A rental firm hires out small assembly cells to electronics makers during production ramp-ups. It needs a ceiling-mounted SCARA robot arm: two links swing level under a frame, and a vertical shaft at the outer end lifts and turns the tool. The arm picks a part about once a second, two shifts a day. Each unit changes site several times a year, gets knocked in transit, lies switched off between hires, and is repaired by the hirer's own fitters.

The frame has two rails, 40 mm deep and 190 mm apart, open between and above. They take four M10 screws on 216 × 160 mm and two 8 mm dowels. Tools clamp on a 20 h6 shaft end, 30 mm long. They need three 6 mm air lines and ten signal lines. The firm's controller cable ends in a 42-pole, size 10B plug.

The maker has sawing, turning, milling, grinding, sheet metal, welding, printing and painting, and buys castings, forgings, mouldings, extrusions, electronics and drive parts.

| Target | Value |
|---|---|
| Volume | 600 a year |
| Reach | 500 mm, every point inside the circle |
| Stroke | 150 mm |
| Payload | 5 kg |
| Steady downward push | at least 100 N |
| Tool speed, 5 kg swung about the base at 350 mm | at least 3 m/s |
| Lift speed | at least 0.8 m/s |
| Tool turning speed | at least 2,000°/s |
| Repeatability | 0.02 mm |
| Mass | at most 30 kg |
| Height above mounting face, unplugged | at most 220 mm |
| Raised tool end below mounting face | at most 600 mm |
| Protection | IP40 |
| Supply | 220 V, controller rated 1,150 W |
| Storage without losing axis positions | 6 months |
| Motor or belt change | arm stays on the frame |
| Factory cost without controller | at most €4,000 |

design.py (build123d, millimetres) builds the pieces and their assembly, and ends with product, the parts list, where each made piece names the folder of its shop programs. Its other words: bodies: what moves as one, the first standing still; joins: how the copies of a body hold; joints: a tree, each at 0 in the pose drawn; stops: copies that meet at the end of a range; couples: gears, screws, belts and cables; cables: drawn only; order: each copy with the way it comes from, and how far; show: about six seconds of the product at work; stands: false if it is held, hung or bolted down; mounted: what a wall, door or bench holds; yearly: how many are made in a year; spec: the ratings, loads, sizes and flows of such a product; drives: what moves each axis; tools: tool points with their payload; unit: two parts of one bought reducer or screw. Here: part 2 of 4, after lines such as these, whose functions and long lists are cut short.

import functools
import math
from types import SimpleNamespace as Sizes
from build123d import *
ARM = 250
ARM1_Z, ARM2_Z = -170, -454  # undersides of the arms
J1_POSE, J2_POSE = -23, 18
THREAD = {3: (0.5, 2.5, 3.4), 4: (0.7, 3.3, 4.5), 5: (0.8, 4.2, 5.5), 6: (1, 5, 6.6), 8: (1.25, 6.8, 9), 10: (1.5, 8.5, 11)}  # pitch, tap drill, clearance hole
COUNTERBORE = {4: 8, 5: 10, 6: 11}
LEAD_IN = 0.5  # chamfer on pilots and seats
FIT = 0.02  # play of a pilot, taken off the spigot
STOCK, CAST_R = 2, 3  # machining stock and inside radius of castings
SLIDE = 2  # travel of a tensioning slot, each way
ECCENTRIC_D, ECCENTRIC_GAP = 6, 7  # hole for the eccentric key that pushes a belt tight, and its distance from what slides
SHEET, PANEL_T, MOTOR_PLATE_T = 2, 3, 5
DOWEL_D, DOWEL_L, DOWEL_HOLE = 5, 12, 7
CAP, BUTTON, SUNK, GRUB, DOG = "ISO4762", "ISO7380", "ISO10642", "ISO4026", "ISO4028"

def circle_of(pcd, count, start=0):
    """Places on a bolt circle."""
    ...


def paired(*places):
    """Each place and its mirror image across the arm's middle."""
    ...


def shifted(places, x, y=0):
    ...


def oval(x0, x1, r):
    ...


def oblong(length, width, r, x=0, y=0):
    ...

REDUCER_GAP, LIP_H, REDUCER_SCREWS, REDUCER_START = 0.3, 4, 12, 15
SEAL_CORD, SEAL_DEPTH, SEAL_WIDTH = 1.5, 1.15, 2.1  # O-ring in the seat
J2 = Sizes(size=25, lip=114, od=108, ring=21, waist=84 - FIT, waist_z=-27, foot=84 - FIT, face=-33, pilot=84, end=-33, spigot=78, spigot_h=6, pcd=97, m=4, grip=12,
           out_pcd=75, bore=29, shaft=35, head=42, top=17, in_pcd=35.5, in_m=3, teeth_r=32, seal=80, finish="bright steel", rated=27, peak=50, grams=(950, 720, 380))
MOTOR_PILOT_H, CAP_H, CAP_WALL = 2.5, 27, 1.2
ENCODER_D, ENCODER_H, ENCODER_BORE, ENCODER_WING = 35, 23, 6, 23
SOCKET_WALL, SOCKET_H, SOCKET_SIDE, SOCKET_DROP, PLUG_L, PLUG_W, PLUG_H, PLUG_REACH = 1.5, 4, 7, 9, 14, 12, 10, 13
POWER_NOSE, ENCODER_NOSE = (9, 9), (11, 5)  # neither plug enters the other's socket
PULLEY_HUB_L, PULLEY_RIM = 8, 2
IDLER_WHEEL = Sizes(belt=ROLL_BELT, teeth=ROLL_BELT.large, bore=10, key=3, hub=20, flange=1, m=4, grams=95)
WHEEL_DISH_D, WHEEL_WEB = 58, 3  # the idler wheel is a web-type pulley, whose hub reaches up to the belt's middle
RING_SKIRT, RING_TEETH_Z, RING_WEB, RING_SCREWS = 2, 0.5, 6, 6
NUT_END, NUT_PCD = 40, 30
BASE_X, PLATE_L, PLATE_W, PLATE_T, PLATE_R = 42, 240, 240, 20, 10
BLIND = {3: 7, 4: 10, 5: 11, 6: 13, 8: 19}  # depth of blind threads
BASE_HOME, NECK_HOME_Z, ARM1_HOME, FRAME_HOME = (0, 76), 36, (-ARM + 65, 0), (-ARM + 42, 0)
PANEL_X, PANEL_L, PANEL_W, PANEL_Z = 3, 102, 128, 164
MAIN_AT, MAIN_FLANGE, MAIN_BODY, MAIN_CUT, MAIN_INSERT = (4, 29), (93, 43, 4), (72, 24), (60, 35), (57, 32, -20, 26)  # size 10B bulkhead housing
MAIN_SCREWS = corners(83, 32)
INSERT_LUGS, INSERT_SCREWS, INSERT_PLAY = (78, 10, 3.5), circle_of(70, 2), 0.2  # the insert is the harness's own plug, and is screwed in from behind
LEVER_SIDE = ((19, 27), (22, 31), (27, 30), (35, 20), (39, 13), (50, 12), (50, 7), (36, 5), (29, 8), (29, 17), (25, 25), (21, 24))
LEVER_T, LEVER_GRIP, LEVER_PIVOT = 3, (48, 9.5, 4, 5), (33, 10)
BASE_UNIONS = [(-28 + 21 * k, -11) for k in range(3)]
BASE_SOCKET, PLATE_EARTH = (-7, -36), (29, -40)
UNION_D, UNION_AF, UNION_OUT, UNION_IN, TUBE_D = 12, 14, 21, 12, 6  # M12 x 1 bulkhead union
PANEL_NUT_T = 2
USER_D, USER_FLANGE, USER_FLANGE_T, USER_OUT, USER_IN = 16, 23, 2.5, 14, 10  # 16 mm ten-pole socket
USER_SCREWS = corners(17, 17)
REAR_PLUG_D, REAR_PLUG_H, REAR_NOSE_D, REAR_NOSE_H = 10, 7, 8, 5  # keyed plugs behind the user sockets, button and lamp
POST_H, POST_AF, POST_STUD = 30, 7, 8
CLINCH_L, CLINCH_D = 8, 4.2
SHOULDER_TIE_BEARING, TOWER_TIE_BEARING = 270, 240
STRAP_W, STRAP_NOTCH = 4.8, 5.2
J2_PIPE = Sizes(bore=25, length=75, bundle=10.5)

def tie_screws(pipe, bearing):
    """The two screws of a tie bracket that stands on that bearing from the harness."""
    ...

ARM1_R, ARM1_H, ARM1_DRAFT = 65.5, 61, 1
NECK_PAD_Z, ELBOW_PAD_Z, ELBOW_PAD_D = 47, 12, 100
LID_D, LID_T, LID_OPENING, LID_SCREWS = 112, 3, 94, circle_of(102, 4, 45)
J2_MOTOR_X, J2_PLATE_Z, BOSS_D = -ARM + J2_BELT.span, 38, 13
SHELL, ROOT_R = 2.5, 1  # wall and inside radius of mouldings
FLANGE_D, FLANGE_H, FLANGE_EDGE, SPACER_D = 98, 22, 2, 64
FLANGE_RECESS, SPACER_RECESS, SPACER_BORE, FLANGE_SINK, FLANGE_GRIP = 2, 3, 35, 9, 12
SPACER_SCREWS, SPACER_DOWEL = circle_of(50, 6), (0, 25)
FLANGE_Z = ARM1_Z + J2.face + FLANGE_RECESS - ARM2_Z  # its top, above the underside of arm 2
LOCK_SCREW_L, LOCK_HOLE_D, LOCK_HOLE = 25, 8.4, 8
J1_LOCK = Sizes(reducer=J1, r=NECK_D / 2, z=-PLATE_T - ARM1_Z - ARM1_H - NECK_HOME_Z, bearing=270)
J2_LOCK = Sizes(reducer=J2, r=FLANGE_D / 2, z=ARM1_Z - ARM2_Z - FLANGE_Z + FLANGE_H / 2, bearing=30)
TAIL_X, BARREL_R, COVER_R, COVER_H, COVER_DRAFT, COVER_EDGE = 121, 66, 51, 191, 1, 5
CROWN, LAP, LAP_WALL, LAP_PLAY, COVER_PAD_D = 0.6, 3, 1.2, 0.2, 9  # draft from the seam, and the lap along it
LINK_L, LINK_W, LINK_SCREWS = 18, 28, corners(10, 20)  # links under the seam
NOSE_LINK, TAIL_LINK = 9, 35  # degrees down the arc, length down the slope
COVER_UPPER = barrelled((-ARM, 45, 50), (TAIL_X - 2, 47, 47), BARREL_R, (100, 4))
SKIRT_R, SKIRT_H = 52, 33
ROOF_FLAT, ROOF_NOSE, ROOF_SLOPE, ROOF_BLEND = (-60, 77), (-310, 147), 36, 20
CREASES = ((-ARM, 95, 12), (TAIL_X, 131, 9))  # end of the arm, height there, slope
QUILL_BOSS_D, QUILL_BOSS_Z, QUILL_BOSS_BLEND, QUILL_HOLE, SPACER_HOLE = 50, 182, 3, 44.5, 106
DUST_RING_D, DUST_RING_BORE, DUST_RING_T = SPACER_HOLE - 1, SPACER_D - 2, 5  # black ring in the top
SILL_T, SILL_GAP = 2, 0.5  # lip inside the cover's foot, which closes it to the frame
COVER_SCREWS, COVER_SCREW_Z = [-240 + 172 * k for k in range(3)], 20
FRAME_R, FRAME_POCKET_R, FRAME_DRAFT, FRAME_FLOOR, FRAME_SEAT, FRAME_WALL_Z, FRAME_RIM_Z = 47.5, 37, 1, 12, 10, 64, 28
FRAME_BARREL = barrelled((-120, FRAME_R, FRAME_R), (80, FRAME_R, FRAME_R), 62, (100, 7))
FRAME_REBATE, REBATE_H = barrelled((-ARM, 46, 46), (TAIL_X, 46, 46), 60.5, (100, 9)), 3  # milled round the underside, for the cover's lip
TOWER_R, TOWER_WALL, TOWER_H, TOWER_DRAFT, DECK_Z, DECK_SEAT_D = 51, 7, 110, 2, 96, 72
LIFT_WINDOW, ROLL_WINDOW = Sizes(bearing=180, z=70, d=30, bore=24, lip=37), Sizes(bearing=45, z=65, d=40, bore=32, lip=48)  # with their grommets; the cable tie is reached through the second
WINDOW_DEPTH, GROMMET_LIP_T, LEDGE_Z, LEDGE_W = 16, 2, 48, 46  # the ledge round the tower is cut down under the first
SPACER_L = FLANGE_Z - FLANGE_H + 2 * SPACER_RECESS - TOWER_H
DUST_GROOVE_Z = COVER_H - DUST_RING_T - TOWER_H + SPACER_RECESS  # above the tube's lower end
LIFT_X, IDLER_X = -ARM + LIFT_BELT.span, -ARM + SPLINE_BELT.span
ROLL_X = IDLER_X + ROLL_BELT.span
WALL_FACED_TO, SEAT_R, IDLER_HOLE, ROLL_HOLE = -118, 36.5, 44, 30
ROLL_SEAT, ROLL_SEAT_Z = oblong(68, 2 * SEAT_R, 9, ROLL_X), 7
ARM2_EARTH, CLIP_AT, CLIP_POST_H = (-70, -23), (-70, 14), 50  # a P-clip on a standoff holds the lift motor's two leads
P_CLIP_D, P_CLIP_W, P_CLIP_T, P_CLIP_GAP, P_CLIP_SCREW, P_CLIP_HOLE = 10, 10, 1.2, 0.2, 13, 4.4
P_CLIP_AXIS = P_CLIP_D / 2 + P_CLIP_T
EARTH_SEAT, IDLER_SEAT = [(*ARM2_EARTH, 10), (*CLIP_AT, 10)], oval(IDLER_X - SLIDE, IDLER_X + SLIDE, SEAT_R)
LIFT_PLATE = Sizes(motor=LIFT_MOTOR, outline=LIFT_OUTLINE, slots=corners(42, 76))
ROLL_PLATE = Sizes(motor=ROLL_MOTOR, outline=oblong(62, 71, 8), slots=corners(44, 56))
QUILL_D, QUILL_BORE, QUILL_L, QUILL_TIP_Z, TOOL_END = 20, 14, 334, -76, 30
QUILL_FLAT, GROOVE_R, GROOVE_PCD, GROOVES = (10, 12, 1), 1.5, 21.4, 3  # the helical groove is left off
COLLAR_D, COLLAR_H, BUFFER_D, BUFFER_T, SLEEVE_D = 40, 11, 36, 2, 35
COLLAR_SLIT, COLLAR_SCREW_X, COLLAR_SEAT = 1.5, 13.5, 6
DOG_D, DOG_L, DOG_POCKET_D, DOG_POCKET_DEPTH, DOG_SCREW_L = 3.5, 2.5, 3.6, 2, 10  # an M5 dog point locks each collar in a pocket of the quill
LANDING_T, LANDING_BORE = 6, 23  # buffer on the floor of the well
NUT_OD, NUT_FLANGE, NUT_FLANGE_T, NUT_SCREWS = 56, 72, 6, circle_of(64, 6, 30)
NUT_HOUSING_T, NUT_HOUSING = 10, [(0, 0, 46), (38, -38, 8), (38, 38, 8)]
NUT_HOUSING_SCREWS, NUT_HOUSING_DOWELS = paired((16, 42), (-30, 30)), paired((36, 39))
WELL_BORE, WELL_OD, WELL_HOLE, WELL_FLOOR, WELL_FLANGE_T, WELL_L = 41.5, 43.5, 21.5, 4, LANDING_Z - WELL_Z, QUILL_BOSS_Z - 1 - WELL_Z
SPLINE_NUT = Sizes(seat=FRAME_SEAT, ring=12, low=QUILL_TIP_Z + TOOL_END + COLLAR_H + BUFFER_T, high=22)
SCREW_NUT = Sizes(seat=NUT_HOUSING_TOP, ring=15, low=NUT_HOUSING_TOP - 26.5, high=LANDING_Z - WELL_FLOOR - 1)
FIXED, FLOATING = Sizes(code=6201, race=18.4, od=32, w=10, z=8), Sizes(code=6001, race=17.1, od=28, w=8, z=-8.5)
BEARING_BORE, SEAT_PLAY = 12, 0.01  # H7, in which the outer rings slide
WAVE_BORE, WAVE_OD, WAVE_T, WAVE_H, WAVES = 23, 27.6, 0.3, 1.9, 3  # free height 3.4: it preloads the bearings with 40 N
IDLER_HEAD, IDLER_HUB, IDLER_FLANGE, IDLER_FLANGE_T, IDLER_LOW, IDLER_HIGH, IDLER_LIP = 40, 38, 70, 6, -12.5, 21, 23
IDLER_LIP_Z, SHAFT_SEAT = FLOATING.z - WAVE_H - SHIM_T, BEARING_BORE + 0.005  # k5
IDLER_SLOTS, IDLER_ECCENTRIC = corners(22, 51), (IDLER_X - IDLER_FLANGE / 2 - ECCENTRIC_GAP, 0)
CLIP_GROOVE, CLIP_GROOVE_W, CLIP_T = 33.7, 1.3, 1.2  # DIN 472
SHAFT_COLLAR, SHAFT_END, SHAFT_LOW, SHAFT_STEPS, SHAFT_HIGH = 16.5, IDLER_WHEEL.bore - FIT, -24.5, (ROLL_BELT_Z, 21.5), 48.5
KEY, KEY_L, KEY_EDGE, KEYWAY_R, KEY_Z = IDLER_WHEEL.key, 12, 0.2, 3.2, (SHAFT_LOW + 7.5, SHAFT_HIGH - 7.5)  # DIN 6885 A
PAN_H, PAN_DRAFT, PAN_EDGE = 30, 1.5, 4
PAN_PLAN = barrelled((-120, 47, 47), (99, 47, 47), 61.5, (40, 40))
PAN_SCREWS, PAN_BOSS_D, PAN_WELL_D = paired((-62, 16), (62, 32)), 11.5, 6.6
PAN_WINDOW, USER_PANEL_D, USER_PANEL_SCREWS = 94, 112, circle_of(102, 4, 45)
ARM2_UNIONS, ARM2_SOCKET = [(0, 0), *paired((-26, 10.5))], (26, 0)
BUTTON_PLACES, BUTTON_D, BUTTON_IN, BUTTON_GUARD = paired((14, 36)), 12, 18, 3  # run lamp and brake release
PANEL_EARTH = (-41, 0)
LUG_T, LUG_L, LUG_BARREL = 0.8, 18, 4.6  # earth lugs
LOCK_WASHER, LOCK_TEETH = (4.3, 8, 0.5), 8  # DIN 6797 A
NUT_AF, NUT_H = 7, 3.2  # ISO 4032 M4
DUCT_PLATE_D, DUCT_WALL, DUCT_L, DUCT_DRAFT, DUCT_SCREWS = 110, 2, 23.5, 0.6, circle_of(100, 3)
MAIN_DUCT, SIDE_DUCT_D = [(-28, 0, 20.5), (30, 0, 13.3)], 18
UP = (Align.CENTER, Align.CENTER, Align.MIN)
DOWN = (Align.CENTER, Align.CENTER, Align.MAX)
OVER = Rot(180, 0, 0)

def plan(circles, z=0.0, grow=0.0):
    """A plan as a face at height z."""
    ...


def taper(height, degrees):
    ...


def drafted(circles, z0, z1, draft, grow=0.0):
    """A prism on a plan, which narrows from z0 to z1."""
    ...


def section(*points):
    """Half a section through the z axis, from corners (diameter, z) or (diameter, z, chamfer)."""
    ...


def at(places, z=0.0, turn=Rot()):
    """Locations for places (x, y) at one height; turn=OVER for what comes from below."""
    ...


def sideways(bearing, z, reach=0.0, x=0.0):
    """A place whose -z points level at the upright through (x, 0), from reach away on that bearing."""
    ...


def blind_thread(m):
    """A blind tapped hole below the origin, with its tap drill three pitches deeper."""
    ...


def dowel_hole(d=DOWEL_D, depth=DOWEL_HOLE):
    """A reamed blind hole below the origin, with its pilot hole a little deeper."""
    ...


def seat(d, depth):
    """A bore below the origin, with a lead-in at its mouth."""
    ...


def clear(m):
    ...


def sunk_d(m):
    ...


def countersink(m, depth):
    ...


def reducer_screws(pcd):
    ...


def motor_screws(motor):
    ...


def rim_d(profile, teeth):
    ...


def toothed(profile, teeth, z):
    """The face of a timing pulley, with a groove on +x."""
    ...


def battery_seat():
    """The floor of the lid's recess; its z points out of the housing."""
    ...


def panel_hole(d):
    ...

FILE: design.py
# Arm 2
def make_spacer_flange():
    floor = SPACER_RECESS - FLANGE_H
    with BuildPart() as flange:
        revolve(section((SPACER_BORE, -FLANGE_RECESS, LEAD_IN), (J2.pilot, -FLANGE_RECESS), (J2.pilot, 0, LEAD_IN), (FLANGE_D, 0, FLANGE_EDGE), (FLANGE_D, -FLANGE_H, FLANGE_EDGE / 2),
                        (SPACER_D, -FLANGE_H, LEAD_IN), (SPACER_D, floor), (SPACER_BORE, floor, LEAD_IN)))
        with Locations(at(reducer_screws(J2.out_pcd), -FLANGE_H, OVER)):
            CounterBoreHole(clear(J2.m) / 2, COUNTERBORE[J2.m] / 2, FLANGE_H - FLANGE_RECESS - FLANGE_GRIP)
        with Locations(SPACER_SCREWS):
            CounterBoreHole(clear(6) / 2, COUNTERBORE[6] / 2, FLANGE_SINK)
        with Locations(sideways(J2_LOCK.bearing - 180, -FLANGE_H / 2, FLANGE_D / 2)):
            add(dowel_hole(LOCK_HOLE_D, LOCK_HOLE), mode=Mode.SUBTRACT)
        with Locations(*at([SPACER_DOWEL], floor, OVER), flange_home()):
            add(dowel_hole(), mode=Mode.SUBTRACT)
    return flange.part


def flange_home():
    return sideways(0, -FLANGE_H / 2, FLANGE_D / 2)


def make_spacer_tube():
    d, low, high = SPACER_D - FIT, DUST_GROOVE_Z, DUST_GROOVE_Z + DUST_RING_T
    with BuildPart() as tube:
        revolve(section((SPACER_BORE, 0, LEAD_IN), (d, 0, LEAD_IN), (d, low), (DUST_RING_BORE, low), (DUST_RING_BORE, high), (d, high), (d, SPACER_L, LEAD_IN), (SPACER_BORE, SPACER_L, LEAD_IN)))
        for z, turn in ((0, OVER), (SPACER_L, Rot())):
            with Locations(at(SPACER_SCREWS, z, turn)):
                add(blind_thread(6), mode=Mode.SUBTRACT)
            with Locations(at([SPACER_DOWEL], z, turn)):
                add(dowel_hole(), mode=Mode.SUBTRACT)
    return tube.part


def make_dust_ring():
    with BuildPart() as ring:
        Cylinder(DUST_RING_D / 2, DUST_RING_T, align=UP)
        Hole(DUST_RING_BORE / 2)
    return ring.part


def frame_pocket(end_x, top):
    """The trough between the frame's walls, from the tower to one end."""
    way, corner, tower = math.copysign(1, end_x), 6, TOWER_R + 1
    y = FRAME_POCKET_R - corner
    x = way * math.sqrt((tower + corner) ** 2 - y ** 2)
    with BuildPart() as pocket:
        add(drafted([(end_x, 0, FRAME_POCKET_R), (x, way * y, corner), (0, 0, -tower), (x, -way * y, corner)], FRAME_FLOOR, top + 1, -FRAME_DRAFT))
        fillet(pocket.edges().group_by(Axis.Z)[0], 3)
    return pocket.part


def tower_radius(z, inside=False):
    return TOWER_R - TOWER_WALL - taper(z + STOCK, TOWER_DRAFT) if inside else TOWER_R - taper(z - FRAME_FLOOR, TOWER_DRAFT)


def tower_room():
    with BuildPart() as room:
        with Locations((0, 0, -STOCK)):
            Cone(tower_radius(-STOCK, True), tower_radius(DECK_Z - STOCK, True), DECK_Z, align=UP)
        fillet(room.edges().sort_by(Axis.Z)[-1], 4)
    return room.part


def frame_sides():
    return drafted(oval(-ARM, TAIL_X, FRAME_R), -STOCK, FRAME_WALL_Z + STOCK, FRAME_DRAFT)


@functools.cache
def frame_outside():
    """The frame as cast, without the hollow of its tower."""
    top = FRAME_WALL_Z + STOCK
    with BuildPart() as frame:
        add(frame_sides())
        with Locations((0, 0, FRAME_RIM_Z)):
            Box(ARM, ARM, top, align=(Align.MIN, Align.CENTER, Align.MIN), mode=Mode.SUBTRACT)
        add(drafted(FRAME_BARREL, -STOCK, FRAME_FLOOR, FRAME_DRAFT))
        for end_x in (-ARM, TAIL_X):
            add(frame_pocket(end_x, top), mode=Mode.SUBTRACT)
        add(drafted(oblong(2 * TOWER_R, LEDGE_W, CAST_R, -TOWER_R), LEDGE_Z, top + 1, -TOWER_DRAFT), mode=Mode.SUBTRACT)
        with Locations((0, 0, FRAME_FLOOR)):
            Cone(TOWER_R, tower_radius(TOWER_H + STOCK), TOWER_H + STOCK - FRAME_FLOOR, align=UP)
            Cone(TOWER_R + CAST_R, TOWER_R - 1, CAST_R + 1, align=UP)
        with Locations(at(shifted(LIFT_PLATE.slots, LIFT_X) + shifted(NUT_HOUSING_DOWELS, -ARM), top)):
            Cone(BOSS_D / 2 + 1, BOSS_D / 2, top - FRAME_SEAT, align=DOWN)
    return frame.part


def make_arm_2_frame():
    with BuildPart() as frame:
        add(frame_outside())
        add(tower_room(), mode=Mode.SUBTRACT)
        split(bisect_by=Plane.XY, keep=Keep.TOP)
        split(bisect_by=Plane.XY.offset(TOWER_H), keep=Keep.BOTTOM)
        with Locations((WALL_FACED_TO, 0, FRAME_WALL_Z)):
            Box(ARM, ARM, 2 * STOCK, align=(Align.MAX, Align.CENTER, Align.MIN), mode=Mode.SUBTRACT)
        with BuildSketch():
            Rectangle(3 * ARM, ARM)
            add(plan(FRAME_REBATE), mode=Mode.SUBTRACT)
        extrude(amount=REBATE_H, mode=Mode.SUBTRACT)
        # seats on the floor
        with BuildSketch(Plane.XY.offset(FRAME_SEAT)):
            with Locations((-ARM, 0)):
                Circle(SEAT_R)
            add([plan(outline) for outline in (IDLER_SEAT, EARTH_SEAT)])
        extrude(amount=FRAME_WALL_Z - FRAME_SEAT, mode=Mode.SUBTRACT)
        extrude(plan(ROLL_SEAT, ROLL_SEAT_Z), FRAME_RIM_Z, mode=Mode.SUBTRACT)
        with Locations((-ARM, 0, FRAME_SEAT)):
            add(seat(NUT_OD, FRAME_SEAT), mode=Mode.SUBTRACT)
        for place, d in (((IDLER_X, 0), IDLER_HOLE), ((ROLL_X, 0), ROLL_HOLE), (IDLER_ECCENTRIC, ECCENTRIC_D)):
            with Locations(place):
                Hole(d / 2)
        with Locations(frame_floor_threads()):
            Hole(4 / 2, FRAME_SEAT)
        with Locations(at(PAN_SCREWS + DUCT_SCREWS, 0, OVER)):
            add(blind_thread(3), mode=Mode.SUBTRACT)
        with Locations(at([FRAME_HOME], 0, OVER)):
            add(dowel_hole(), mode=Mode.SUBTRACT)
        # tops of the walls
        with Locations(at(frame_wall_threads(), FRAME_WALL_Z)):
            add(blind_thread(4), mode=Mode.SUBTRACT)
        with Locations(at(shifted(NUT_HOUSING_DOWELS, -ARM), FRAME_WALL_Z)):
            add(dowel_hole(), mode=Mode.SUBTRACT)
        # tower
        with Locations((0, 0, DECK_Z)):
            Cylinder(DECK_SEAT_D / 2, 2 * STOCK, align=DOWN, mode=Mode.SUBTRACT)
        with Locations((0, 0, TOWER_H)):
            add(seat(SPACER_D, SPACER_RECESS), mode=Mode.SUBTRACT)
        with Locations((0, 0, TOWER_H - SPACER_RECESS)):
            Hole(SPACER_BORE / 2, TOWER_H - DECK_Z)
            with Locations(SPACER_SCREWS):
                Hole(clear(6) / 2, TOWER_H - DECK_Z)
            with Locations(SPACER_DOWEL):
                add(dowel_hole(), mode=Mode.SUBTRACT)
            with Locations(tie_screws(J2_PIPE, TOWER_TIE_BEARING)):
                Hole(4 / 2, TOWER_H - DECK_Z)
        for window in (LIFT_WINDOW, ROLL_WINDOW):
            with Locations(window_place(window)):
                Cylinder(window.d / 2, WINDOW_DEPTH, align=DOWN, mode=Mode.SUBTRACT)
        with Locations(cover_screw_places(FRAME_R)):
            Cylinder(3 / 2, FRAME_R - FRAME_POCKET_R + 1, align=DOWN, mode=Mode.SUBTRACT)
    return frame.part


def window_place(window):
    return sideways(window.bearing, window.z, TOWER_R)


def frame_floor_threads():
    return [*shifted(NUT_SCREWS, -ARM), *shifted(IDLER_SLOTS, IDLER_X), *shifted(ROLL_PLATE.slots, ROLL_X), ARM2_EARTH, CLIP_AT]


def frame_wall_threads():
    return shifted(NUT_HOUSING_SCREWS, -ARM) + shifted(LIFT_PLATE.slots, LIFT_X)


def cover_roof(inset):
    """All that lies under the cover's top: an arc down to the nose, a flat round the spacer, a slope down the tail. It falls toward +y."""
    top, far = COVER_H - inset, TAIL_X + BARREL_R
    knee = ROOF_FLAT[1] - taper(inset, ROOF_SLOPE / 2)
    start, nose, tail = (ROOF_FLAT[0], top), (ROOF_NOSE[0], ROOF_NOSE[1] - inset), (far, top - taper(far - knee, ROOF_SLOPE))
    with BuildPart() as roof:
        with BuildSketch(Plane.XZ):
            with BuildLine():
                TangentArc(start, nose, tangent=(-1, 0))
                FilletPolyline(start, (knee, top), tail, radius=ROOF_BLEND - inset)
                Polyline(tail, (far, -SKIRT_H), (nose[0], -SKIRT_H), nose)
            make_face()
        extrude(amount=2 * BARREL_R, dir=(0, 1, -taper(1, CROWN)), both=True)
    return roof.part


@functools.cache
def cover_body(inset=0.0):
    """The +y half of the cover's outer body, or with inset of its hollow: a slim upper part and a fuller one below each crease."""
    roof, deep, low = cover_roof(inset), 200, -1
    with BuildPart() as upper:
        add(drafted(COVER_UPPER, low, COVER_H + 1, COVER_DRAFT, -inset))
        add(roof, mode=Mode.INTERSECT)
        fillet([e for e in upper.edges() if e.bounding_box().min.Z > 1 and not (e.geom_type == GeomType.LINE and abs(e.tangent_at().Y) > 0.99)], COVER_EDGE - inset)
        if not inset:
            with Locations(Pos(-ARM, 0, QUILL_BOSS_Z) * Rot(-CROWN, 0, 0) * Rot(0, 0, -90)):
                Cone(QUILL_BOSS_D / 2 + taper(SKIRT_H, COVER_DRAFT), QUILL_BOSS_D / 2, SKIRT_H, align=DOWN)
            fillet(upper.edges(Select.NEW), QUILL_BOSS_BLEND)
    with BuildPart() as body:
        add(upper.part)
        for x, z, slope in CREASES:
            with BuildPart(mode=Mode.PRIVATE) as flank:
                with Locations(Pos(x, 0, z - taper(inset, 22.5)) * Rot(0, -slope, 0)):
                    add(drafted(oval(0, -x, COVER_R - 1.5 + deep), -deep, 12, 45, -inset))
                add(drafted(oval(x, 0, COVER_R), low, COVER_H, COVER_DRAFT, -inset), mode=Mode.INTERSECT)
                add(roof, mode=Mode.INTERSECT)
            add(flank.part)
        if not inset:
            with BuildPart(mode=Mode.PRIVATE) as skirt:
                add(drafted(oval(-ARM, TAIL_X, SKIRT_R), low, SKIRT_H + 1, COVER_DRAFT))
                split(bisect_by=Plane(Pos(0, 0, SKIRT_H) * Rot(-CROWN, 0, 0)), keep=Keep.BOTTOM)
            add(skirt.part)
            split(bisect_by=Plane(Rot(CROWN, 0, 0)), keep=Keep.TOP)
        split(bisect_by=Plane.XZ, keep=Keep.BOTTOM)
    return body.part


def cover_openings():
    """The holes for the quill and the spacer."""
    with BuildPart() as holes:
        for x, d, top, depth in ((-ARM, QUILL_HOLE, QUILL_BOSS_Z, 40), (0, SPACER_HOLE, COVER_H, 10)):
            with Locations((x, 0, top + 1)):
                Cylinder(d / 2, depth, align=DOWN)
    return holes.part


def cover_seam(inset):
    return cover_body(inset).faces().filter_by(Plane.XZ).sort_by(Axis.Y)[0]


def cover_screw_places(reach=SKIRT_R - taper(COVER_SCREW_Z, COVER_DRAFT), sides=(-1, 1)):
    return [sideways(90 * side, COVER_SCREW_Z, reach, x) for side in sides for x in COVER_SCREWS]


def link_places():
    """The places on the roof's seam under which the links lie."""
    run, drop = ROOF_FLAT[0] - ROOF_NOSE[0], COVER_H - ROOF_NOSE[1]
    r = (run ** 2 + drop ** 2) / (2 * drop)
    return [Pos(ROOF_FLAT[0], 0, COVER_H - r) * Rot(0, -NOSE_LINK, 0) * Pos(0, 0, r), Pos(ROOF_FLAT[1], 0, COVER_H) * Rot(0, ROOF_SLOPE, 0) * Pos(TAIL_LINK, 0, 0)]


def link_screw_places(sides=(-1, 1)):
    return [link * Pos(x, y, -taper(abs(y), CROWN)) for side in sides for link in link_places() for x, y in LINK_SCREWS if side * y > 0]


def cover_sill():
    """The lip inside the foot of the +y half, which reaches into the frame's rebate."""
    with BuildPart() as sill:
        add(cover_body())
        split(bisect_by=Plane(Pos(0, 0, SILL_T) * Rot(CROWN, 0, 0)), keep=Keep.BOTTOM)
        extrude(plan(FRAME_REBATE, 0, SILL_GAP), REBATE_H, both=True, mode=Mode.SUBTRACT)
    return sill.part


@functools.cache
def cover_moulding(side):
    """A half of the cover, with pads that bear on the frame. The -y half has the lip of the lap, the +y half its rebate."""
    with BuildPart() as pads:
        with Locations(cover_screw_places(COVER_R - SHELL / 2, [1])):
            Cylinder(COVER_PAD_D / 2, 2 * SHELL, align=DOWN)
        add(frame_sides(), mode=Mode.SUBTRACT)
    with BuildPart() as half:
        add(cover_body())
        add(cover_body(SHELL), mode=Mode.SUBTRACT)
        add(pads.part)
        if side > 0:
            extrude(cover_seam(LAP_WALL), LAP + LAP_PLAY, dir=(0, 1, 0), mode=Mode.SUBTRACT)
        add(cover_sill())
        if side < 0:
            mirror(about=Plane.XZ, mode=Mode.REPLACE)
            lip = cover_seam(LAP_WALL + LAP_PLAY).cut(cover_seam(SHELL))
            extrude(split(lip, Plane.XY.offset(SILL_T + LAP_PLAY), mode=Mode.PRIVATE).faces(), LAP, dir=(0, 1, 0))
        add(cover_openings(), mode=Mode.SUBTRACT)
    return half.part


def cover_half(side):
    with BuildPart() as cover:
        add(cover_moulding(side))
        with Locations(cover_screw_places(sides=[side]) + link_screw_places([side])):
            add(countersink(3, 2 * SHELL), mode=Mode.SUBTRACT)
    return cover.part


def make_arm_2_left_cover():
    return cover_half(-1)


def make_arm_2_right_cover():
    return cover_half(1)


def make_cover_link():
    with BuildPart() as link:
        extrude(plan(oblong(LINK_L, LINK_W, 2)), PANEL_T)
        with Locations(LINK_SCREWS):
            Hole(3 / 2)
    return link.part


def pan_body(inset):
    with BuildPart() as body:
        add(drafted(PAN_PLAN, 0, inset - PAN_H, PAN_DRAFT, -inset))
        fillet(body.edges().group_by(Axis.Z)[0], PAN_EDGE - inset)
    return body.part


def pan_wells():
    with BuildPart() as wells:
        with Locations(at(PAN_SCREWS, -SHELL)):
            Cone(PAN_WELL_D / 2 + taper(PAN_H, 0.6), PAN_WELL_D / 2, PAN_H, align=DOWN)
    return wells.part


def make_bottom_cover():
    with BuildPart() as cover:
        add(pan_body(0))
        add(pan_body(SHELL), mode=Mode.SUBTRACT)
        with Locations(PAN_SCREWS):
            Cone(PAN_BOSS_D / 2, PAN_BOSS_D / 2 - taper(PAN_H, 0.5), PAN_H - SHELL, align=DOWN)
        fillet([wire.edge() for wire in cover.faces().filter_by(Plane.XY).sort_by(Axis.Z)[1].inner_wires()], ROOT_R)
        add(pan_wells(), mode=Mode.SUBTRACT)
        with Locations(PAN_SCREWS + USER_PANEL_SCREWS):
            Hole(clear(3) / 2)
        Hole(PAN_WINDOW / 2)
    return cover.part


def make_user_panel():
    with BuildPart() as panel:
        Cylinder(USER_PANEL_D / 2, PANEL_T, align=UP)
        for places, d in ((ARM2_UNIONS, UNION_D), ([ARM2_SOCKET], USER_D), (BUTTON_PLACES, BUTTON_D)):
            with Locations(places):
                Hole(panel_hole(d) / 2)
        with Locations(PANEL_EARTH):
            Hole(clear(4) / 2)
        with Locations(USER_PANEL_SCREWS + shifted(USER_SCREWS, *ARM2_SOCKET)):
            Hole(3 / 2)
    return panel.part


def make_roll_belt_guard():
    """It closes the tower's mouth, and leads tubes and leads past the roll belt to the user panel."""
    flare = taper(DUCT_L, DUCT_DRAFT)
    with BuildPart() as guard:
        Cylinder(DUCT_PLATE_D / 2, DUCT_WALL, align=DOWN)
        add(drafted(MAIN_DUCT, 0, -DUCT_L, DUCT_DRAFT, DUCT_WALL))
        with Locations(BUTTON_PLACES):
            Cone(SIDE_DUCT_D / 2 + DUCT_WALL - flare, SIDE_DUCT_D / 2 + DUCT_WALL, DUCT_L, align=DOWN)
        fillet([edge for wire in guard.faces().filter_by(Plane.XY).sort_by(Axis.Z)[-2].inner_wires() for edge in wire.edges()], ROOT_R / 2)
        add(drafted(MAIN_DUCT, 0, -DUCT_L, -DUCT_DRAFT), mode=Mode.SUBTRACT)
        with Locations(BUTTON_PLACES):
            Cone(SIDE_DUCT_D / 2 + flare, SIDE_DUCT_D / 2, DUCT_L, align=DOWN, mode=Mode.SUBTRACT)
        with Locations(DUCT_SCREWS):
            Hole(clear(3) / 2)
    return guard.part


def make_nut_housing():
    with BuildPart() as housing:
        extrude(plan(NUT_HOUSING), NUT_HOUSING_T)
        with Locations((0, 0, NUT_HOUSING_T)):
            add(seat(NUT_OD, NUT_HOUSING_T), mode=Mode.SUBTRACT)
        for places, d in ((NUT_SCREWS, 4), (NUT_HOUSING_SCREWS, clear(4)), (NUT_HOUSING_DOWELS, DOWEL_D + FIT)):
            with Locations(places):
                Hole(d / 2)
    return housing.part


def make_quill_well():
    """It closes the cover round the quill and keeps fingers from the belts. Its floor, which doesn't turn, is the lower stop of J3."""
    under = WELL_FLANGE_T - WELL_FLOOR
    with BuildPart() as well:
        revolve(section((WELL_BORE, 0, 0.3), (NUT_FLANGE, 0), (NUT_FLANGE, WELL_FLANGE_T), (WELL_OD, WELL_FLANGE_T, 1), (WELL_OD, WELL_L), (WELL_BORE, WELL_L, 0.3),
                        (WELL_BORE, WELL_FLANGE_T), (WELL_HOLE, WELL_FLANGE_T), (WELL_HOLE, under), (WELL_BORE, under)))
        with Locations(NUT_SCREWS):
            Hole(clear(4) / 2)
    return well.part


def idler_bores():
    """The corners of both bearing seats and the lip, from the top down."""
    upper, lower = FIXED.od + SEAT_PLAY, FLOATING.od + SEAT_PLAY
    return [(upper, IDLER_HIGH, 0.3), (upper, FIXED.z), (lower, FIXED.z, 0.3), (lower, IDLER_LIP_Z), (IDLER_LIP, IDLER_LIP_Z)]


def make_idler_housing():
    top = FRAME_SEAT + IDLER_FLANGE_T
    with BuildPart() as housing:
        revolve(section((IDLER_LIP, IDLER_LOW), (IDLER_HUB, IDLER_LOW, LEAD_IN), (IDLER_HUB, FRAME_SEAT), (IDLER_FLANGE, FRAME_SEAT), (IDLER_FLANGE, top), (IDLER_HEAD, top),
                        (IDLER_HEAD, IDLER_HIGH, LEAD_IN), *idler_bores()))
        with Locations((0, 0, FIXED.z + FIXED.w)):
            Cylinder(CLIP_GROOVE / 2, CLIP_GROOVE_W, align=UP, mode=Mode.SUBTRACT)
        with BuildSketch(Plane.XY.offset(FRAME_SEAT)):
            with Locations(IDLER_SLOTS):
                SlotCenterToCenter(2 * SLIDE, clear(4))
        extrude(amount=IDLER_FLANGE_T, mode=Mode.SUBTRACT)
    return housing.part


def key_places():
    return [sideways(0, z, KEYWAY_R) for z in KEY_Z]


def make_idler_shaft():
    collar, (low, high) = FLOATING.z + FLOATING.w, SHAFT_STEPS
    with BuildPart() as shaft:
        revolve(section((0, SHAFT_LOW), (SHAFT_END, SHAFT_LOW, LEAD_IN), (SHAFT_END, low), (SHAFT_SEAT, low, 0.3), (SHAFT_SEAT, collar), (SHAFT_COLLAR, collar), (SHAFT_COLLAR, FIXED.z),
                        (SHAFT_SEAT, FIXED.z), (SHAFT_SEAT, high, 0.3), (SHAFT_END, high), (SHAFT_END, SHAFT_HIGH, LEAD_IN), (0, SHAFT_HIGH)))
        with BuildSketch(*key_places()):
            SlotOverall(KEY_L, KEY)
        extrude(amount=KEY, mode=Mode.SUBTRACT)
    return shaft.part


def collar_screw_place():
    return Pos(COLLAR_SCREW_X, -COLLAR_SEAT, COLLAR_H / 2) * Rot(90, 0, 0)


def collar_lock_place(reach):
    return sideways(270, COLLAR_H / 2, reach)


def collar_places():
    """The lower and the upper collar, on the quill."""
    return [Pos(0, 0, TOOL_END) * Rot(0, 0, -90), Pos(0, 0, QUILL_L - COLLAR_H) * Rot(0, 0, 90)]


def make_stop_collar():
    with BuildPart() as collar:
        revolve(section((QUILL_D, 0, LEAD_IN), (COLLAR_D, 0, LEAD_IN), (COLLAR_D, COLLAR_H, LEAD_IN), (QUILL_D, COLLAR_H, LEAD_IN)))
        Box(COLLAR_D, COLLAR_SLIT, COLLAR_H, align=(Align.MIN, Align.CENTER, Align.MIN), mode=Mode.SUBTRACT)
        with Locations(collar_screw_place()):
            Cylinder(COUNTERBORE[4] / 2, COLLAR_D, align=UP, mode=Mode.SUBTRACT)
            Cylinder(clear(4) / 2, COLLAR_SEAT, align=DOWN, mode=Mode.SUBTRACT)
            Cylinder(4 / 2, COLLAR_D, align=DOWN, mode=Mode.SUBTRACT)
        with Locations(collar_lock_place(0)):
            Cylinder(5 / 2, COLLAR_D, align=UP, mode=Mode.SUBTRACT)
    return collar.part


def make_stop_buffer():
    with BuildPart() as buffer:
        Cylinder(BUFFER_D / 2, BUFFER_T, align=UP)
        Hole(panel_hole(QUILL_D) / 2)
    return buffer.part


def make_well_buffer():
    with BuildPart() as buffer:
        Cylinder(BUFFER_D / 2, LANDING_T, align=UP)
        Hole(LANDING_BORE / 2)
    return buffer.part


# Bought units
def make_reducer_housing(unit):
    """Outer ring of the crossed roller bearing, input cover and hat-shaped flexspline."""
    race, middle, spline, gap = unit.waist + 2 * REDUCER_GAP, -(unit.ring + LIP_H + 2) / 2, 2 * unit.teeth_r, 2 * REDUCER_GAP
    bore, groove = unit.shaft + gap, unit.seal + SEAL_CORD
    with BuildPart() as housing:
        revolve(section((bore, unit.spigot_h), (unit.spigot - FIT, unit.spigot_h, LEAD_IN), (unit.spigot - FIT, 0), (groove - SEAL_WIDTH, 0), (groove - SEAL_WIDTH, -SEAL_DEPTH),
                        (groove + SEAL_WIDTH, -SEAL_DEPTH), (groove + SEAL_WIDTH, 0), (unit.lip, 0), (unit.lip, -LIP_H, LEAD_IN), (unit.od, -LIP_H), (unit.od, -unit.ring, LEAD_IN),
                        (race, -unit.ring), (race, middle - 1.5), (race + 3, middle), (race, middle + 1.5), (race, -LIP_H - 1), (spline - gap, -LIP_H - 1), (spline - gap, unit.waist_z + 1),
                        (spline - 3 * gap, unit.waist_z + 1), (spline - 3 * gap, -LIP_H), (bore, -LIP_H)))
        with Locations(at(reducer_screws(unit.pcd), -unit.ring, OVER)):
            CounterBoreHole(clear(unit.m) / 2, 0.95 * unit.m, unit.ring - unit.grip)
    return housing.part


def make_reducer_output(unit):
    """Inner ring of the crossed roller bearing, circular spline and output cover."""
    middle, top, bore = -(unit.ring + LIP_H + 2) / 2, -LIP_H - 1 - REDUCER_GAP, unit.shaft + 2 * REDUCER_GAP
    pilot = [(unit.pilot - FIT, unit.face), (unit.pilot - FIT, unit.end, LEAD_IN)] if unit.end < unit.face else []
    with BuildPart() as output:
        revolve(section((2 * unit.teeth_r, top), (unit.waist, top), (unit.waist, middle + 1.5), (unit.waist + 3, middle), (unit.waist, middle - 1.5), (unit.waist, unit.waist_z),
                        (unit.foot, unit.waist_z), (unit.foot, unit.face, LEAD_IN), *pilot, (bore, unit.end), (bore, unit.waist_z), (2 * unit.teeth_r, unit.waist_z)))
        with Locations(at(reducer_screws(unit.out_pcd), unit.face, OVER)):
            Hole(unit.m / 2, BLIND[unit.m])
    return output.part


def make_wave_generator(unit):
    """The hollow input shaft with its cam and thin bearing."""
    cam, low, under = 2 * unit.teeth_r - 8 * REDUCER_GAP, unit.waist_z + 1, unit.spigot_h + REDUCER_GAP
    with BuildPart() as shaft:
        revolve(section((unit.bore, unit.end + 1), (unit.shaft, unit.end + 1), (unit.shaft, low), (cam, low), (cam, low + 9), (unit.shaft, low + 9), (unit.shaft, under),
                        (unit.head - FIT, under), (unit.head - FIT, unit.top, LEAD_IN), (unit.bore, unit.top)))
        with Locations(at(circle_of(unit.in_pcd, RING_SCREWS), unit.top)):
            Hole(unit.in_m / 2, 2 * unit.in_m)
    return shaft.part


def motor_face(motor, z):
    """The square section of a motor, relieved at its screws."""
    with BuildSketch(Plane.XY.offset(z)) as face:
        RectangleRounded(motor.frame, motor.frame, motor.frame / 12)
        with PolarLocations(motor.pcd / 2 + motor.m, motor.screws, 45):
            SlotCenterToCenter(2 * motor.m, 2 * motor.m, mode=Mode.SUBTRACT)
    return face.sketch


def sockets(motor):
    """The power and the encoder socket: z points out of the motor, +x the way that the lead leaves."""
    places = ((-SOCKET_SIDE, motor.body - SOCKET_DROP), (SOCKET_SIDE, motor.body + motor.brake + CAP_H / 2))
    return [Rot(0, 0, motor.sockets) * Pos(motor.frame / 2, y, z) * Rot(0, 90, 0) * Rot(0, 0, motor.outlet) for y, z in places]


def plug_nose(size, tight=0.0):
    with BuildSketch() as nose:
        Rectangle(size[0] + tight, size[1] + tight)
        chamfer(nose.vertices().sort_by_distance(size)[0], 2)  # key
    return nose.sketch


@functools.cache
def motor_socket(nose):
    with BuildPart() as socket:
        Box(nose[0] + 2 * SOCKET_WALL, nose[1] + 2 * SOCKET_WALL, SOCKET_H, align=UP)
        extrude(plug_nose(nose), SOCKET_H, mode=Mode.SUBTRACT)
    return socket.part


def make_motor_stator(motor):
    d, length = motor.rotor
    with BuildPart() as stator:
        with BuildSketch():
            RectangleRounded(motor.frame, motor.frame, motor.frame / 16)
            with Locations(motor_screws(motor)):
                Circle(clear(motor.m) / 2, mode=Mode.SUBTRACT)
        extrude(amount=motor.flange)
        extrude(motor_face(motor, motor.flange), motor.body - motor.flange)
        revolve(section((0, 0), (motor.pilot - FIT, 0), (motor.pilot - FIT, -MOTOR_PILOT_H, LEAD_IN), (0, -MOTOR_PILOT_H)))
        Hole(motor.shaft / 2 + 0.05)
        with Locations((0, 0, motor.body / 2)):
            Cylinder(d / 2 + 0.5, length + 1, mode=Mode.SUBTRACT)
        with Locations(sockets(motor)[0]):
            add(motor_socket(POWER_NOSE))
    return stator.part


def make_motor_rotor(motor):
    (d, length), back = motor.rotor, motor.body + motor.brake
    low, high = (motor.body - length) / 2, (motor.body + length) / 2
    with BuildPart() as rotor:
        revolve(section((0, -motor.reach), (motor.shaft, -motor.reach, LEAD_IN), (motor.shaft, low), (d, low), (d, high), (motor.shaft, high), (motor.shaft, back),
                        (ENCODER_BORE, back), (ENCODER_BORE, back + 10), (0, back + 10)))
        with Locations((motor.shaft / 2, 0, -motor.reach + 2)):
            Box(2 * key_height(motor.key), motor.key, motor.reach - 8, align=UP)
    return rotor.part


def key_height(key):
    return 0.4 * key  # of a DIN 6885 key above its shaft


def make_parallel_key():
    with BuildPart() as key:
        with BuildSketch():
            SlotOverall(KEY_L, KEY)
        extrude(amount=KEY)
        chamfer(key.edges().filter_by(Plane.XY), KEY_EDGE)
    return key.part


def make_motor_brake(motor):
    with BuildPart() as brake:
        extrude(motor_face(motor, motor.body), motor.brake)
        Hole(motor.shaft / 2 + 0.05)
    return brake.part


def make_encoder_cap(motor):
    back = motor.body + motor.brake
    with BuildPart() as cap:
        extrude(motor_face(motor, back), CAP_H)
        with BuildSketch(Plane.XY.offset(back)):
            Circle(max(ENCODER_D / 2 + 0.3, motor.frame * 0.4))
            Rectangle(2 * ENCODER_WING + 0.4, 6.4, rotation=135)
        extrude(amount=CAP_H - CAP_WALL, mode=Mode.SUBTRACT)
        with Locations(sockets(motor)[1]):
            add(motor_socket(ENCODER_NOSE))
    return cap.part


def make_encoder():
    with BuildPart() as encoder:
        with BuildSketch():
            Rectangle(2 * ENCODER_WING, 6, rotation=135)  # spring plate
            Circle(ENCODER_D / 2 - 3, mode=Mode.SUBTRACT)
        extrude(amount=3)
        with Locations((0, 0, 3)):
            Cylinder(ENCODER_D / 2, ENCODER_H - 3, align=UP)
        Cylinder(ENCODER_BORE / 2 + 0.05, 12, align=UP, mode=Mode.SUBTRACT)
    return encoder.part


def make_motor_plug(nose):
    with BuildPart() as plug:
        extrude(plug_nose(nose, 2 * FIT), SOCKET_H)
        with Locations((0, 0, SOCKET_H)):
            Box(PLUG_L, PLUG_W, PLUG_H, align=UP)
        with Locations(Pos(0, 0, SOCKET_H + PLUG_H / 2) * Rot(0, 90, 0)):
            Cylinder(PLUG_H / 2 - 0.5, PLUG_REACH, align=UP)
    return plug.part


def hub_level(pulley):
    """The set screws above the belt's middle."""
    return pulley.belt.face / 2 + pulley.flange + PULLEY_HUB_L / 2


def set_screws(pulley):
    """Bearing and tip radius of each set screw: one on the key, one on the shaft."""
    return ((0, pulley.bore / 2 + key_height(pulley.key)), (90, pulley.bore / 2))


def make_stock_pulley(pulley):
    profile, half = pulley.belt.profile, pulley.belt.face / 2
    with BuildPart() as wheel:
        extrude(toothed(profile, pulley.teeth, -half), 2 * half)
        with Locations((0, 0, half), (0, 0, -half - pulley.flange)):
            Cylinder(rim_d(profile, pulley.teeth) / 2, pulley.flange, align=UP)
        with Locations((0, 0, hub_level(pulley))):
            Cylinder(pulley.hub / 2, PULLEY_HUB_L)
        Hole(pulley.bore / 2)
        Box(pulley.bore / 2 + key_height(pulley.key) + 0.1, pulley.key, 4 * hub_level(pulley), align=(Align.MIN, Align.CENTER, Align.CENTER), mode=Mode.SUBTRACT)
        with Locations([sideways(bearing, hub_level(pulley)) for bearing, _ in set_screws(pulley)]):
            Cylinder(pulley.m / 2, pulley.hub, align=UP, mode=Mode.SUBTRACT)
    return wheel.part


def make_idler_wheel():
    side, hub = IDLER_WHEEL.belt.face / 2 + IDLER_WHEEL.flange, IDLER_WHEEL.hub
    with BuildPart() as wheel:
        add(make_stock_pulley(IDLER_WHEEL))
        revolve(section((0, -side), (WHEEL_DISH_D, -side), (WHEEL_DISH_D, side - WHEEL_WEB), (hub, side - WHEEL_WEB), (hub, 0), (0, 0)), mode=Mode.SUBTRACT)
    return wheel.part

def belt_point(belt, s, h):
    """The point s along the belt from the far side of its large pulley, h outside the pitch line."""
    length, wrapped, run = belt.teeth * belt.profile.pitch, belt.r1 * (math.pi / 2 + belt.lean), belt.span * math.cos(belt.lean)
    s = (s + length / 2) % length - length / 2
    side, s = math.copysign(1, s), abs(s)
    if s < wrapped:
        return -(belt.r1 + h) * math.cos(s / belt.r1), side * (belt.r1 + h) * math.sin(s / belt.r1)
    if s < wrapped + run:
        s -= wrapped
        return (belt.r1 + h) * math.sin(belt.lean) + s * math.cos(belt.lean), side * ((belt.r1 + h) * math.cos(belt.lean) - s * math.sin(belt.lean))
    turn = (length / 2 - s) / belt.r2
    return belt.span + (belt.r2 + h) * math.cos(turn), side * (belt.r2 + h) * math.sin(turn)


def make_belt(belt):
    profile, z = belt.profile, -belt.width / 2
    tooth = [(-u, depth) for u, depth in profile.tooth[::-1]] + list(profile.tooth)
    inside = [(*belt_point(belt, k * profile.pitch + u, -profile.land - depth), z) for k in range(belt.teeth) for u, depth in tooth]
    back = plan([(0, 0, belt.r1), (belt.span, 0, belt.r2)], z, profile.back)
    with BuildPart() as band:
        extrude(Face(back.outer_wire(), [Wire.make_polygon(inside)]), belt.width, dir=(0, 0, 1))
    return band.part


def make_quill():
    with BuildPart() as quill:
        revolve(section((QUILL_BORE, 0, LEAD_IN), (QUILL_D, 0, LEAD_IN), (QUILL_D, QUILL_L, LEAD_IN), (QUILL_BORE, QUILL_L, LEAD_IN)))
        with Locations(circle_of(GROOVE_PCD, GROOVES, 90)):
            Hole(GROOVE_R)
        start, length, depth = QUILL_FLAT
        with Locations((0, depth - QUILL_D, start)):  # flat for the tool's clamp screw
            Box(QUILL_D, QUILL_D, length, align=UP, mode=Mode.SUBTRACT)
        with Locations([collar * collar_lock_place(QUILL_D / 2) for collar in collar_places()]):
            Cylinder(DOG_POCKET_D / 2, DOG_POCKET_DEPTH, align=DOWN, mode=Mode.SUBTRACT)
    return quill.part


def make_nut_bearing(nut):
    """The flanged outer ring in which a nut turns, on its seat at z = 0."""
    race, middle = NUT_END + 2 * REDUCER_GAP, (NUT_FLANGE_T - nut.ring) / 2
    with BuildPart() as ring:
        revolve(section((race, -nut.ring), (NUT_OD - FIT, -nut.ring, LEAD_IN), (NUT_OD - FIT, 0), (NUT_FLANGE, 0), (NUT_FLANGE, NUT_FLANGE_T, LEAD_IN), (race, NUT_FLANGE_T),
                        (race, middle + 4), (race + 4, middle + 4), (race + 4, middle - 4), (race, middle - 4)))
        with Locations(NUT_SCREWS):
            Hole(clear(4) / 2)
    return ring.part


def nut_balls(nut):
    """The two rows of balls round a nut, as one rib."""
    middle, half = (NUT_FLANGE_T - nut.ring) / 2, 4 - REDUCER_GAP
    return (NUT_END - FIT, middle - half), (NUT_END + 4, middle - half), (NUT_END + 4, middle + half), (NUT_END - FIT, middle + half)


def make_screw_nut():
    low, high, bore = SCREW_NUT.low - SCREW_NUT.seat, SCREW_NUT.high - SCREW_NUT.seat, QUILL_D + 0.1
    with BuildPart() as nut:
        revolve(section((bore, low), (NUT_END - FIT, low, LEAD_IN), *nut_balls(SCREW_NUT), (NUT_END - FIT, high, LEAD_IN), (bore, high)))
        with Locations(at(circle_of(NUT_PCD, RING_SCREWS), low, OVER)):
            Hole(4 / 2, BLIND[4])
    return nut.part


def make_spline_nut():
    low, high, bore = SPLINE_NUT.low - SPLINE_NUT.seat, SPLINE_NUT.high - SPLINE_NUT.seat, QUILL_D + 0.1
    with BuildPart() as nut:
        revolve(section((bore, low), (SLEEVE_D, low, LEAD_IN), (SLEEVE_D, -SPLINE_NUT.ring), (NUT_END - FIT, -SPLINE_NUT.ring), *nut_balls(SPLINE_NUT), (NUT_END - FIT, high, LEAD_IN), (bore, high)))
        with Locations(at(circle_of(GROOVE_PCD, GROOVES, 90), low)):  # rows of balls in the quill's grooves
            Cylinder(GROOVE_R - 0.03, high - low, align=UP)
        with Locations(at(circle_of(NUT_PCD, RING_SCREWS), high)):
            Hole(4 / 2, BLIND[4])
    return nut.part


def make_ring(bore, od, height):
    with BuildPart() as ring:
        Cylinder(od / 2, height, align=UP)
        Hole(bore / 2)
    return ring.part


def make_circlip():
    with BuildPart() as clip:
        with BuildSketch():
            Circle(CLIP_GROOVE / 2)
            with Locations((0.5, 0)):
                Circle(FIXED.od / 2 - 1.7, mode=Mode.SUBTRACT)
            Rectangle(FIXED.od, 5, align=(Align.MIN, Align.CENTER), mode=Mode.SUBTRACT)
        extrude(amount=CLIP_T)
    return clip.part


def wave(d):
    rise = (WAVE_H - WAVE_T) / 2
    return Edge.make_spline([(x, y, rise + rise * math.cos(WAVES * math.atan2(y, x))) for x, y in circle_of(d, 12 * WAVES)], periodic=True)


def make_wave_washer():
    with BuildPart() as washer:
        extrude(Face.make_surface_from_curves(wave(WAVE_BORE), wave(WAVE_OD)), WAVE_T, dir=(0, 0, 1))
    return washer.part


def make_seal(unit):
    with BuildPart() as seal:
        Torus((unit.seal + SEAL_CORD) / 2, SEAL_CORD / 2)
    return seal.part


def make_main_connector():
    with BuildPart() as shell:
        extrude(plan(oblong(*MAIN_FLANGE[:2], 4)), MAIN_FLANGE[2])
        extrude(plan(oblong(MAIN_BODY[0], MAIN_FLANGE[1], 5)), MAIN_BODY[1])
        with Locations([Pos(way * LEVER_PIVOT[0], 0, LEVER_PIVOT[1]) * Rot(90, 0, 0) for way in (-1, 1)]):
            Cylinder(2, MAIN_FLANGE[1] + 2 * LEVER_T + 2)
        extrude(plan(oblong(*MAIN_INSERT[:2], 2), 0, INSERT_PLAY), MAIN_BODY[1], mode=Mode.SUBTRACT)
        with Locations(MAIN_SCREWS):
            Hole(clear(4) / 2)
    return shell.part


def make_connector_insert():
    length, width, low, high = MAIN_INSERT
    with BuildPart() as insert:
        extrude(plan(oblong(length, width, 2), low), high - low)
        with Locations((0, 0, -PANEL_T)):
            Box(*INSERT_LUGS, align=DOWN)
        with Locations(INSERT_SCREWS):
            Hole(clear(3) / 2)
        with Locations((0, 0, high)):
            with GridLocations(7, 4.5, 7, 6):  # 42 contacts
                Hole(1.2, 8)
    return insert.part


def make_locking_lever():
    x, z, length, height = LEVER_GRIP
    with BuildPart() as lever:
        with BuildSketch(Plane.XZ) as side:
            Polygon(*LEVER_SIDE, align=None)
            fillet(side.vertices(), 1.5)
            with Locations(LEVER_PIVOT):
                Circle(2, mode=Mode.SUBTRACT)
        extrude(amount=MAIN_FLANGE[1] / 2 + LEVER_T, both=True)
        Box(3 * x, MAIN_FLANGE[1], 3 * x, mode=Mode.SUBTRACT)
        with Locations((x, 0, z)):
            Box(length - 1, MAIN_FLANGE[1], height - 1)
    return lever.part


def make_air_union():
    with BuildPart() as union:
        revolve(section((TUBE_D, -UNION_IN), (UNION_D, -UNION_IN, LEAD_IN), (UNION_D, 0), (UNION_D + 1, 0), (UNION_D + 1, UNION_OUT - 3, LEAD_IN), (9, UNION_OUT - 3), (9, UNION_OUT - 1.5),
                        (UNION_D, UNION_OUT - 1.5), (UNION_D, UNION_OUT), (TUBE_D, UNION_OUT), (TUBE_D, 6), (4, 6), (4, 0), (TUBE_D, 0)))
        with BuildSketch():
            RegularPolygon(UNION_AF / 2, 6, major_radius=False)
            Circle(UNION_D / 2, mode=Mode.SUBTRACT)
        extrude(amount=8)
    return union.part


def make_panel_nut(d):
    with BuildPart() as nut:
        with BuildSketch(Plane.XY.offset(-PANEL_T)):
            RegularPolygon(d / 2 + 1, 6, major_radius=False)
            Circle(d / 2, mode=Mode.SUBTRACT)
        extrude(amount=-PANEL_NUT_T)
    return nut.part


def rear_nose(tight=0.0):
    with BuildPart() as nose:
        Cylinder((REAR_NOSE_D + tight) / 2, REAR_NOSE_H, align=UP)
        with Locations((REAR_NOSE_D - 1, 0)):  # key
            Box(REAR_NOSE_D, REAR_NOSE_D, REAR_NOSE_H, align=UP, mode=Mode.SUBTRACT)
    return nose.part


def make_rear_plug():
    with BuildPart() as plug:
        Cylinder(REAR_PLUG_D / 2, REAR_PLUG_H, align=DOWN)
        add(rear_nose(2 * FIT))
    return plug.part


def make_user_socket():
    with BuildPart() as socket:
        extrude(plan(oblong(USER_FLANGE, USER_FLANGE, 2.5)), USER_FLANGE_T)
        revolve(section((0, -USER_IN), (USER_D, -USER_IN, LEAD_IN), (USER_D, USER_OUT, LEAD_IN), (USER_D - 3, USER_OUT), (USER_D - 3, USER_OUT - 4), (0, USER_OUT - 4)))
        with Locations(at(circle_of(9, 8) + circle_of(3, 2), USER_OUT - 4)):
            Hole(0.6, 4)
        with Locations(USER_SCREWS):
            Hole(clear(3) / 2)
        with Locations((0, 0, -USER_IN)):
            add(rear_nose(), mode=Mode.SUBTRACT)
    return socket.part


def make_panel_light(guard=0):
    """A lamp, or a push button sunk in a guard ring, in a threaded barrel."""
    d, depth, rim = BUTTON_D, BUTTON_IN, 1.5 + guard
    with BuildPart() as light:
        revolve(section((0, -depth), (d - 2, -depth), (d - 2, -12), (d, -12), (d, 0), (d + 2, 0), (d + 2, rim, LEAD_IN), (d - 1, rim), (d - 1, 1.5), (d - 3, 1.5), (d - 3, 2, 0.3), (0, 2)))
        with Locations((0, 0, -depth)):
            add(rear_nose(), mode=Mode.SUBTRACT)
    return light.part


def make_earth_lug():
    with BuildPart() as lug:
        Cylinder(4.25, LUG_T, align=UP)
        Box(LUG_L / 2, 3.4, LUG_T, align=(Align.MIN, Align.CENTER, Align.MIN))
        with Locations(Pos(LUG_L, 0, LUG_BARREL / 2 + 0.1) * Rot(0, 90, 0)):
            Cylinder(LUG_BARREL / 2, LUG_L / 2 + 1, align=DOWN)
        Hole(4.3 / 2)
    return lug.part


def make_lock_washer():
    bore, od, height = LOCK_WASHER
    with BuildPart() as washer:
        with BuildSketch():
            Circle(od / 2)
            Circle(bore / 2, mode=Mode.SUBTRACT)
            with PolarLocations(od / 2, LOCK_TEETH):
                Rectangle(2, 1, mode=Mode.SUBTRACT)
        extrude(amount=height)
    return washer.part


def make_hexagon_nut():
    d, edge = 1.16 * NUT_AF, 0.08 * NUT_AF
    with BuildPart() as nut:
        revolve(section((4, 0), (d, 0, edge), (d, NUT_H, edge), (4, NUT_H)))
        with BuildSketch():
            RegularPolygon(NUT_AF / 2, 6, major_radius=False)
        extrude(amount=NUT_H, mode=Mode.INTERSECT)
    return nut.part


def make_cable_tie(bundle, back, waist, head):
    """Drawn tight round the harness's sleeve and the waist of its bracket, whose back lies on +x."""
    loop = [(0, 0, bundle - 0.3), *[(back - 0.05, y, 0.1) for _, y in paired((0, waist / 2 - 0.05))]]
    with BuildPart() as tie:
        extrude(plan(loop, 0, 1), STRAP_W / 2, both=True)
        with Locations((head, 0)):
            Box(3.5, 6, STRAP_W + 1.5)
        extrude(plan(loop), STRAP_W, both=True, mode=Mode.SUBTRACT)
    return tie.part


def make_grommet(window):
    """As it sits in its window, bent to the tower's wall."""
    place, low = window_place(window), window.z - window.lip / 2 - 1
    outer, inner = [[(2 * tower_radius(z, inside), z) for z in (low, low + window.lip + 2)] for inside in (False, True)]
    with BuildPart() as wall:
        revolve(section(*outer, *inner[::-1]))
        with Locations(place):
            Cylinder(window.d / 2, TOWER_R, align=DOWN, mode=Mode.SUBTRACT)
    with BuildPart() as grommet:
        revolve(section(*shifted(outer, 2 * GROMMET_LIP_T), *shifted(inner[::-1], -2 * GROMMET_LIP_T)))
        with Locations(place):
            Cylinder(window.lip / 2, TOWER_R, mode=Mode.INTERSECT)
            Cylinder(window.bore / 2, TOWER_R, mode=Mode.SUBTRACT)
        add(wall.part, mode=Mode.SUBTRACT)
    return grommet.part


def make_lead_clip():
    """A P-clip, screwed shut; its leads run along y."""
    r, bend, upper = (P_CLIP_D + P_CLIP_T) / 2, 1 + P_CLIP_T / 2, 1.5 * P_CLIP_T + P_CLIP_GAP
    fall = math.asin((P_CLIP_AXIS - upper - bend) / (r + bend))
    knee, end = (r + bend) * math.cos(fall), P_CLIP_SCREW + P_CLIP_W / 2
    with BuildPart() as clip:
        with BuildLine(Plane.XZ) as band:
            Line((end, P_CLIP_T / 2), (0, P_CLIP_T / 2))
            CenterArc((0, P_CLIP_AXIS), r, -90, -270 - math.degrees(fall))
            CenterArc((knee, upper + bend), bend, 180 - math.degrees(fall), 90 + math.degrees(fall))
            Line((knee, upper), (end, upper))
        with BuildSketch(Plane.YZ.offset(end)):
            Rectangle(P_CLIP_W, P_CLIP_T, align=(Align.CENTER, Align.MIN))
        sweep(path=band.line)
        with Locations((P_CLIP_SCREW, 0)):
            Hole(P_CLIP_HOLE / 2)
        fillet(clip.edges().filter_by(Axis.Z).group_by(Axis.X)[-1], 0.4 * P_CLIP_W)
    return clip.part


def make_standoff(height):
    pitch, d = THREAD[4][0], 1.18 * POST_AF
    with BuildPart() as post:
        revolve(section((0, 0), (d, 0, 0.08 * POST_AF), (d, height, 0.08 * POST_AF), (4, height), (4, height - POST_STUD), (0, height - POST_STUD)))
        with BuildSketch():
            RegularPolygon(POST_AF / 2, 6, major_radius=False, rotation=30)
        extrude(amount=height, mode=Mode.INTERSECT)
        revolve(section((0, 0), (4 - 1.3 * pitch, 0), (4 - 1.3 * pitch, -1.5 * pitch), (4, -1.5 * pitch), (4, -POST_STUD, 0.6 * pitch), (0, -POST_STUD)))
    return post.part


def make_dowel():
    with BuildPart() as pin:
        revolve(section((0, 0), (DOWEL_D, 0, LEAD_IN), (DOWEL_D, DOWEL_L, LEAD_IN), (0, DOWEL_L)))
    return pin.part


@functools.cache
def make_screw(standard, m, length):
    """A socket screw with a cap, button or countersunk head, or with none and a flat or a dog point."""
    if standard == CAP:
        d, top, key = {3: 5.5, 4: 7, 5: 8.5, 6: 10, 8: 13}[m], m, {3: 2.5, 4: 3, 5: 4, 6: 5, 8: 6}[m]
        head = (m, 0), (d, 0), (d, top, m / 10)
    elif standard == BUTTON:
        d, top, key = 1.9 * m, 0.55 * m, m / 2 + 0.5
        head = (m, 0), (d, 0), (d, 0.15 * top), (0.8 * d, 0.65 * top), (0.45 * d, top)
    elif standard == SUNK:
        top, key = 0, m / 2 + 0.5
        head = (m, (m - sunk_d(m)) / 2), (sunk_d(m), 0)
    else:
        top, key, head = 0, m / 2, [(m, 0)]
    point = [(DOG_D, -length), (DOG_D, DOG_L - length), (m, DOG_L - length, m / 10)] if standard == DOG else [(m, -length, m / 10)]
    with BuildPart() as screw:
        revolve(section((0, -length), *point, *head, (0, top)))
        with BuildSketch(Plane.XY.offset(top)):
            RegularPolygon(key / 2, 6, major_radius=False)
        extrude(amount=-0.4 * m, mode=Mode.SUBTRACT)
    return screw.part


# Where everything sits
MOUNT_Z = -ARM2_Z - QUILL_TIP_Z
BASE = Pos(0, 0, MOUNT_Z)
ARM1 = BASE * Pos(0, 0, ARM1_Z) * Rot(0, 0, J1_POSE)
ELBOW = ARM1 * Pos(-ARM, 0, 0)
ARM2 = ELBOW * Pos(0, 0, ARM2_Z - ARM1_Z) * Rot(0, 0, J2_POSE)
NOSE = ARM2 * Pos(-ARM, 0, 0)
IDLER = ARM2 * Pos(IDLER_X, 0, 0)


def up(z):
    return Pos(0, 0, z)


def on(frame, places, z=0.0, turn=Rot()):
    return [frame * place for place in at(places, z, turn)]


J1_SEAT, J1_OUTPUT, J2_OUTPUT = BASE * up(-PLATE_T), ARM1 * up(-PLATE_T - ARM1_Z), ARM2 * up(ARM1_Z - ARM2_Z)
NECK, FLANGE, TUBE = ARM1 * up(ARM1_H), ARM2 * up(FLANGE_Z), ARM2 * up(TOWER_H - SPACER_RECESS)
GUARD_SEAT, PARTITION_SEAT = BASE * up(POST_H), ELBOW * up(ELBOW_PAD_Z + POST_H)
TRANSPORT_LOCKS = [(J1_SEAT * Rot(0, 0, J1_LOCK.bearing), J1_LOCK), (ELBOW * Rot(0, 0, J2_LOCK.bearing), J2_LOCK)]
BATTERY_LID = BASE * battery_seat()
BOARD = BATTERY_LID * up(LID_T - CLINCH_L) * OVER
TOP_PANEL, USER_PANEL = BASE * up(PANEL_Z + PANEL_T), ARM2 * up(SHELL - PAN_H)  # their outer faces
MAIN = TOP_PANEL * Pos(*MAIN_AT)
UNIONS = on(TOP_PANEL, BASE_UNIONS) + on(USER_PANEL, ARM2_UNIONS, 0, OVER)
USER_SOCKETS = on(TOP_PANEL, [BASE_SOCKET]) + on(USER_PANEL, [ARM2_SOCKET], 0, OVER)
LAMP, RELEASE = on(USER_PANEL, BUTTON_PLACES, 0, OVER)
REAR_PLUGS = [socket * up(-USER_IN) for socket in USER_SOCKETS] + [light * up(-BUTTON_IN) for light in (RELEASE, LAMP)]
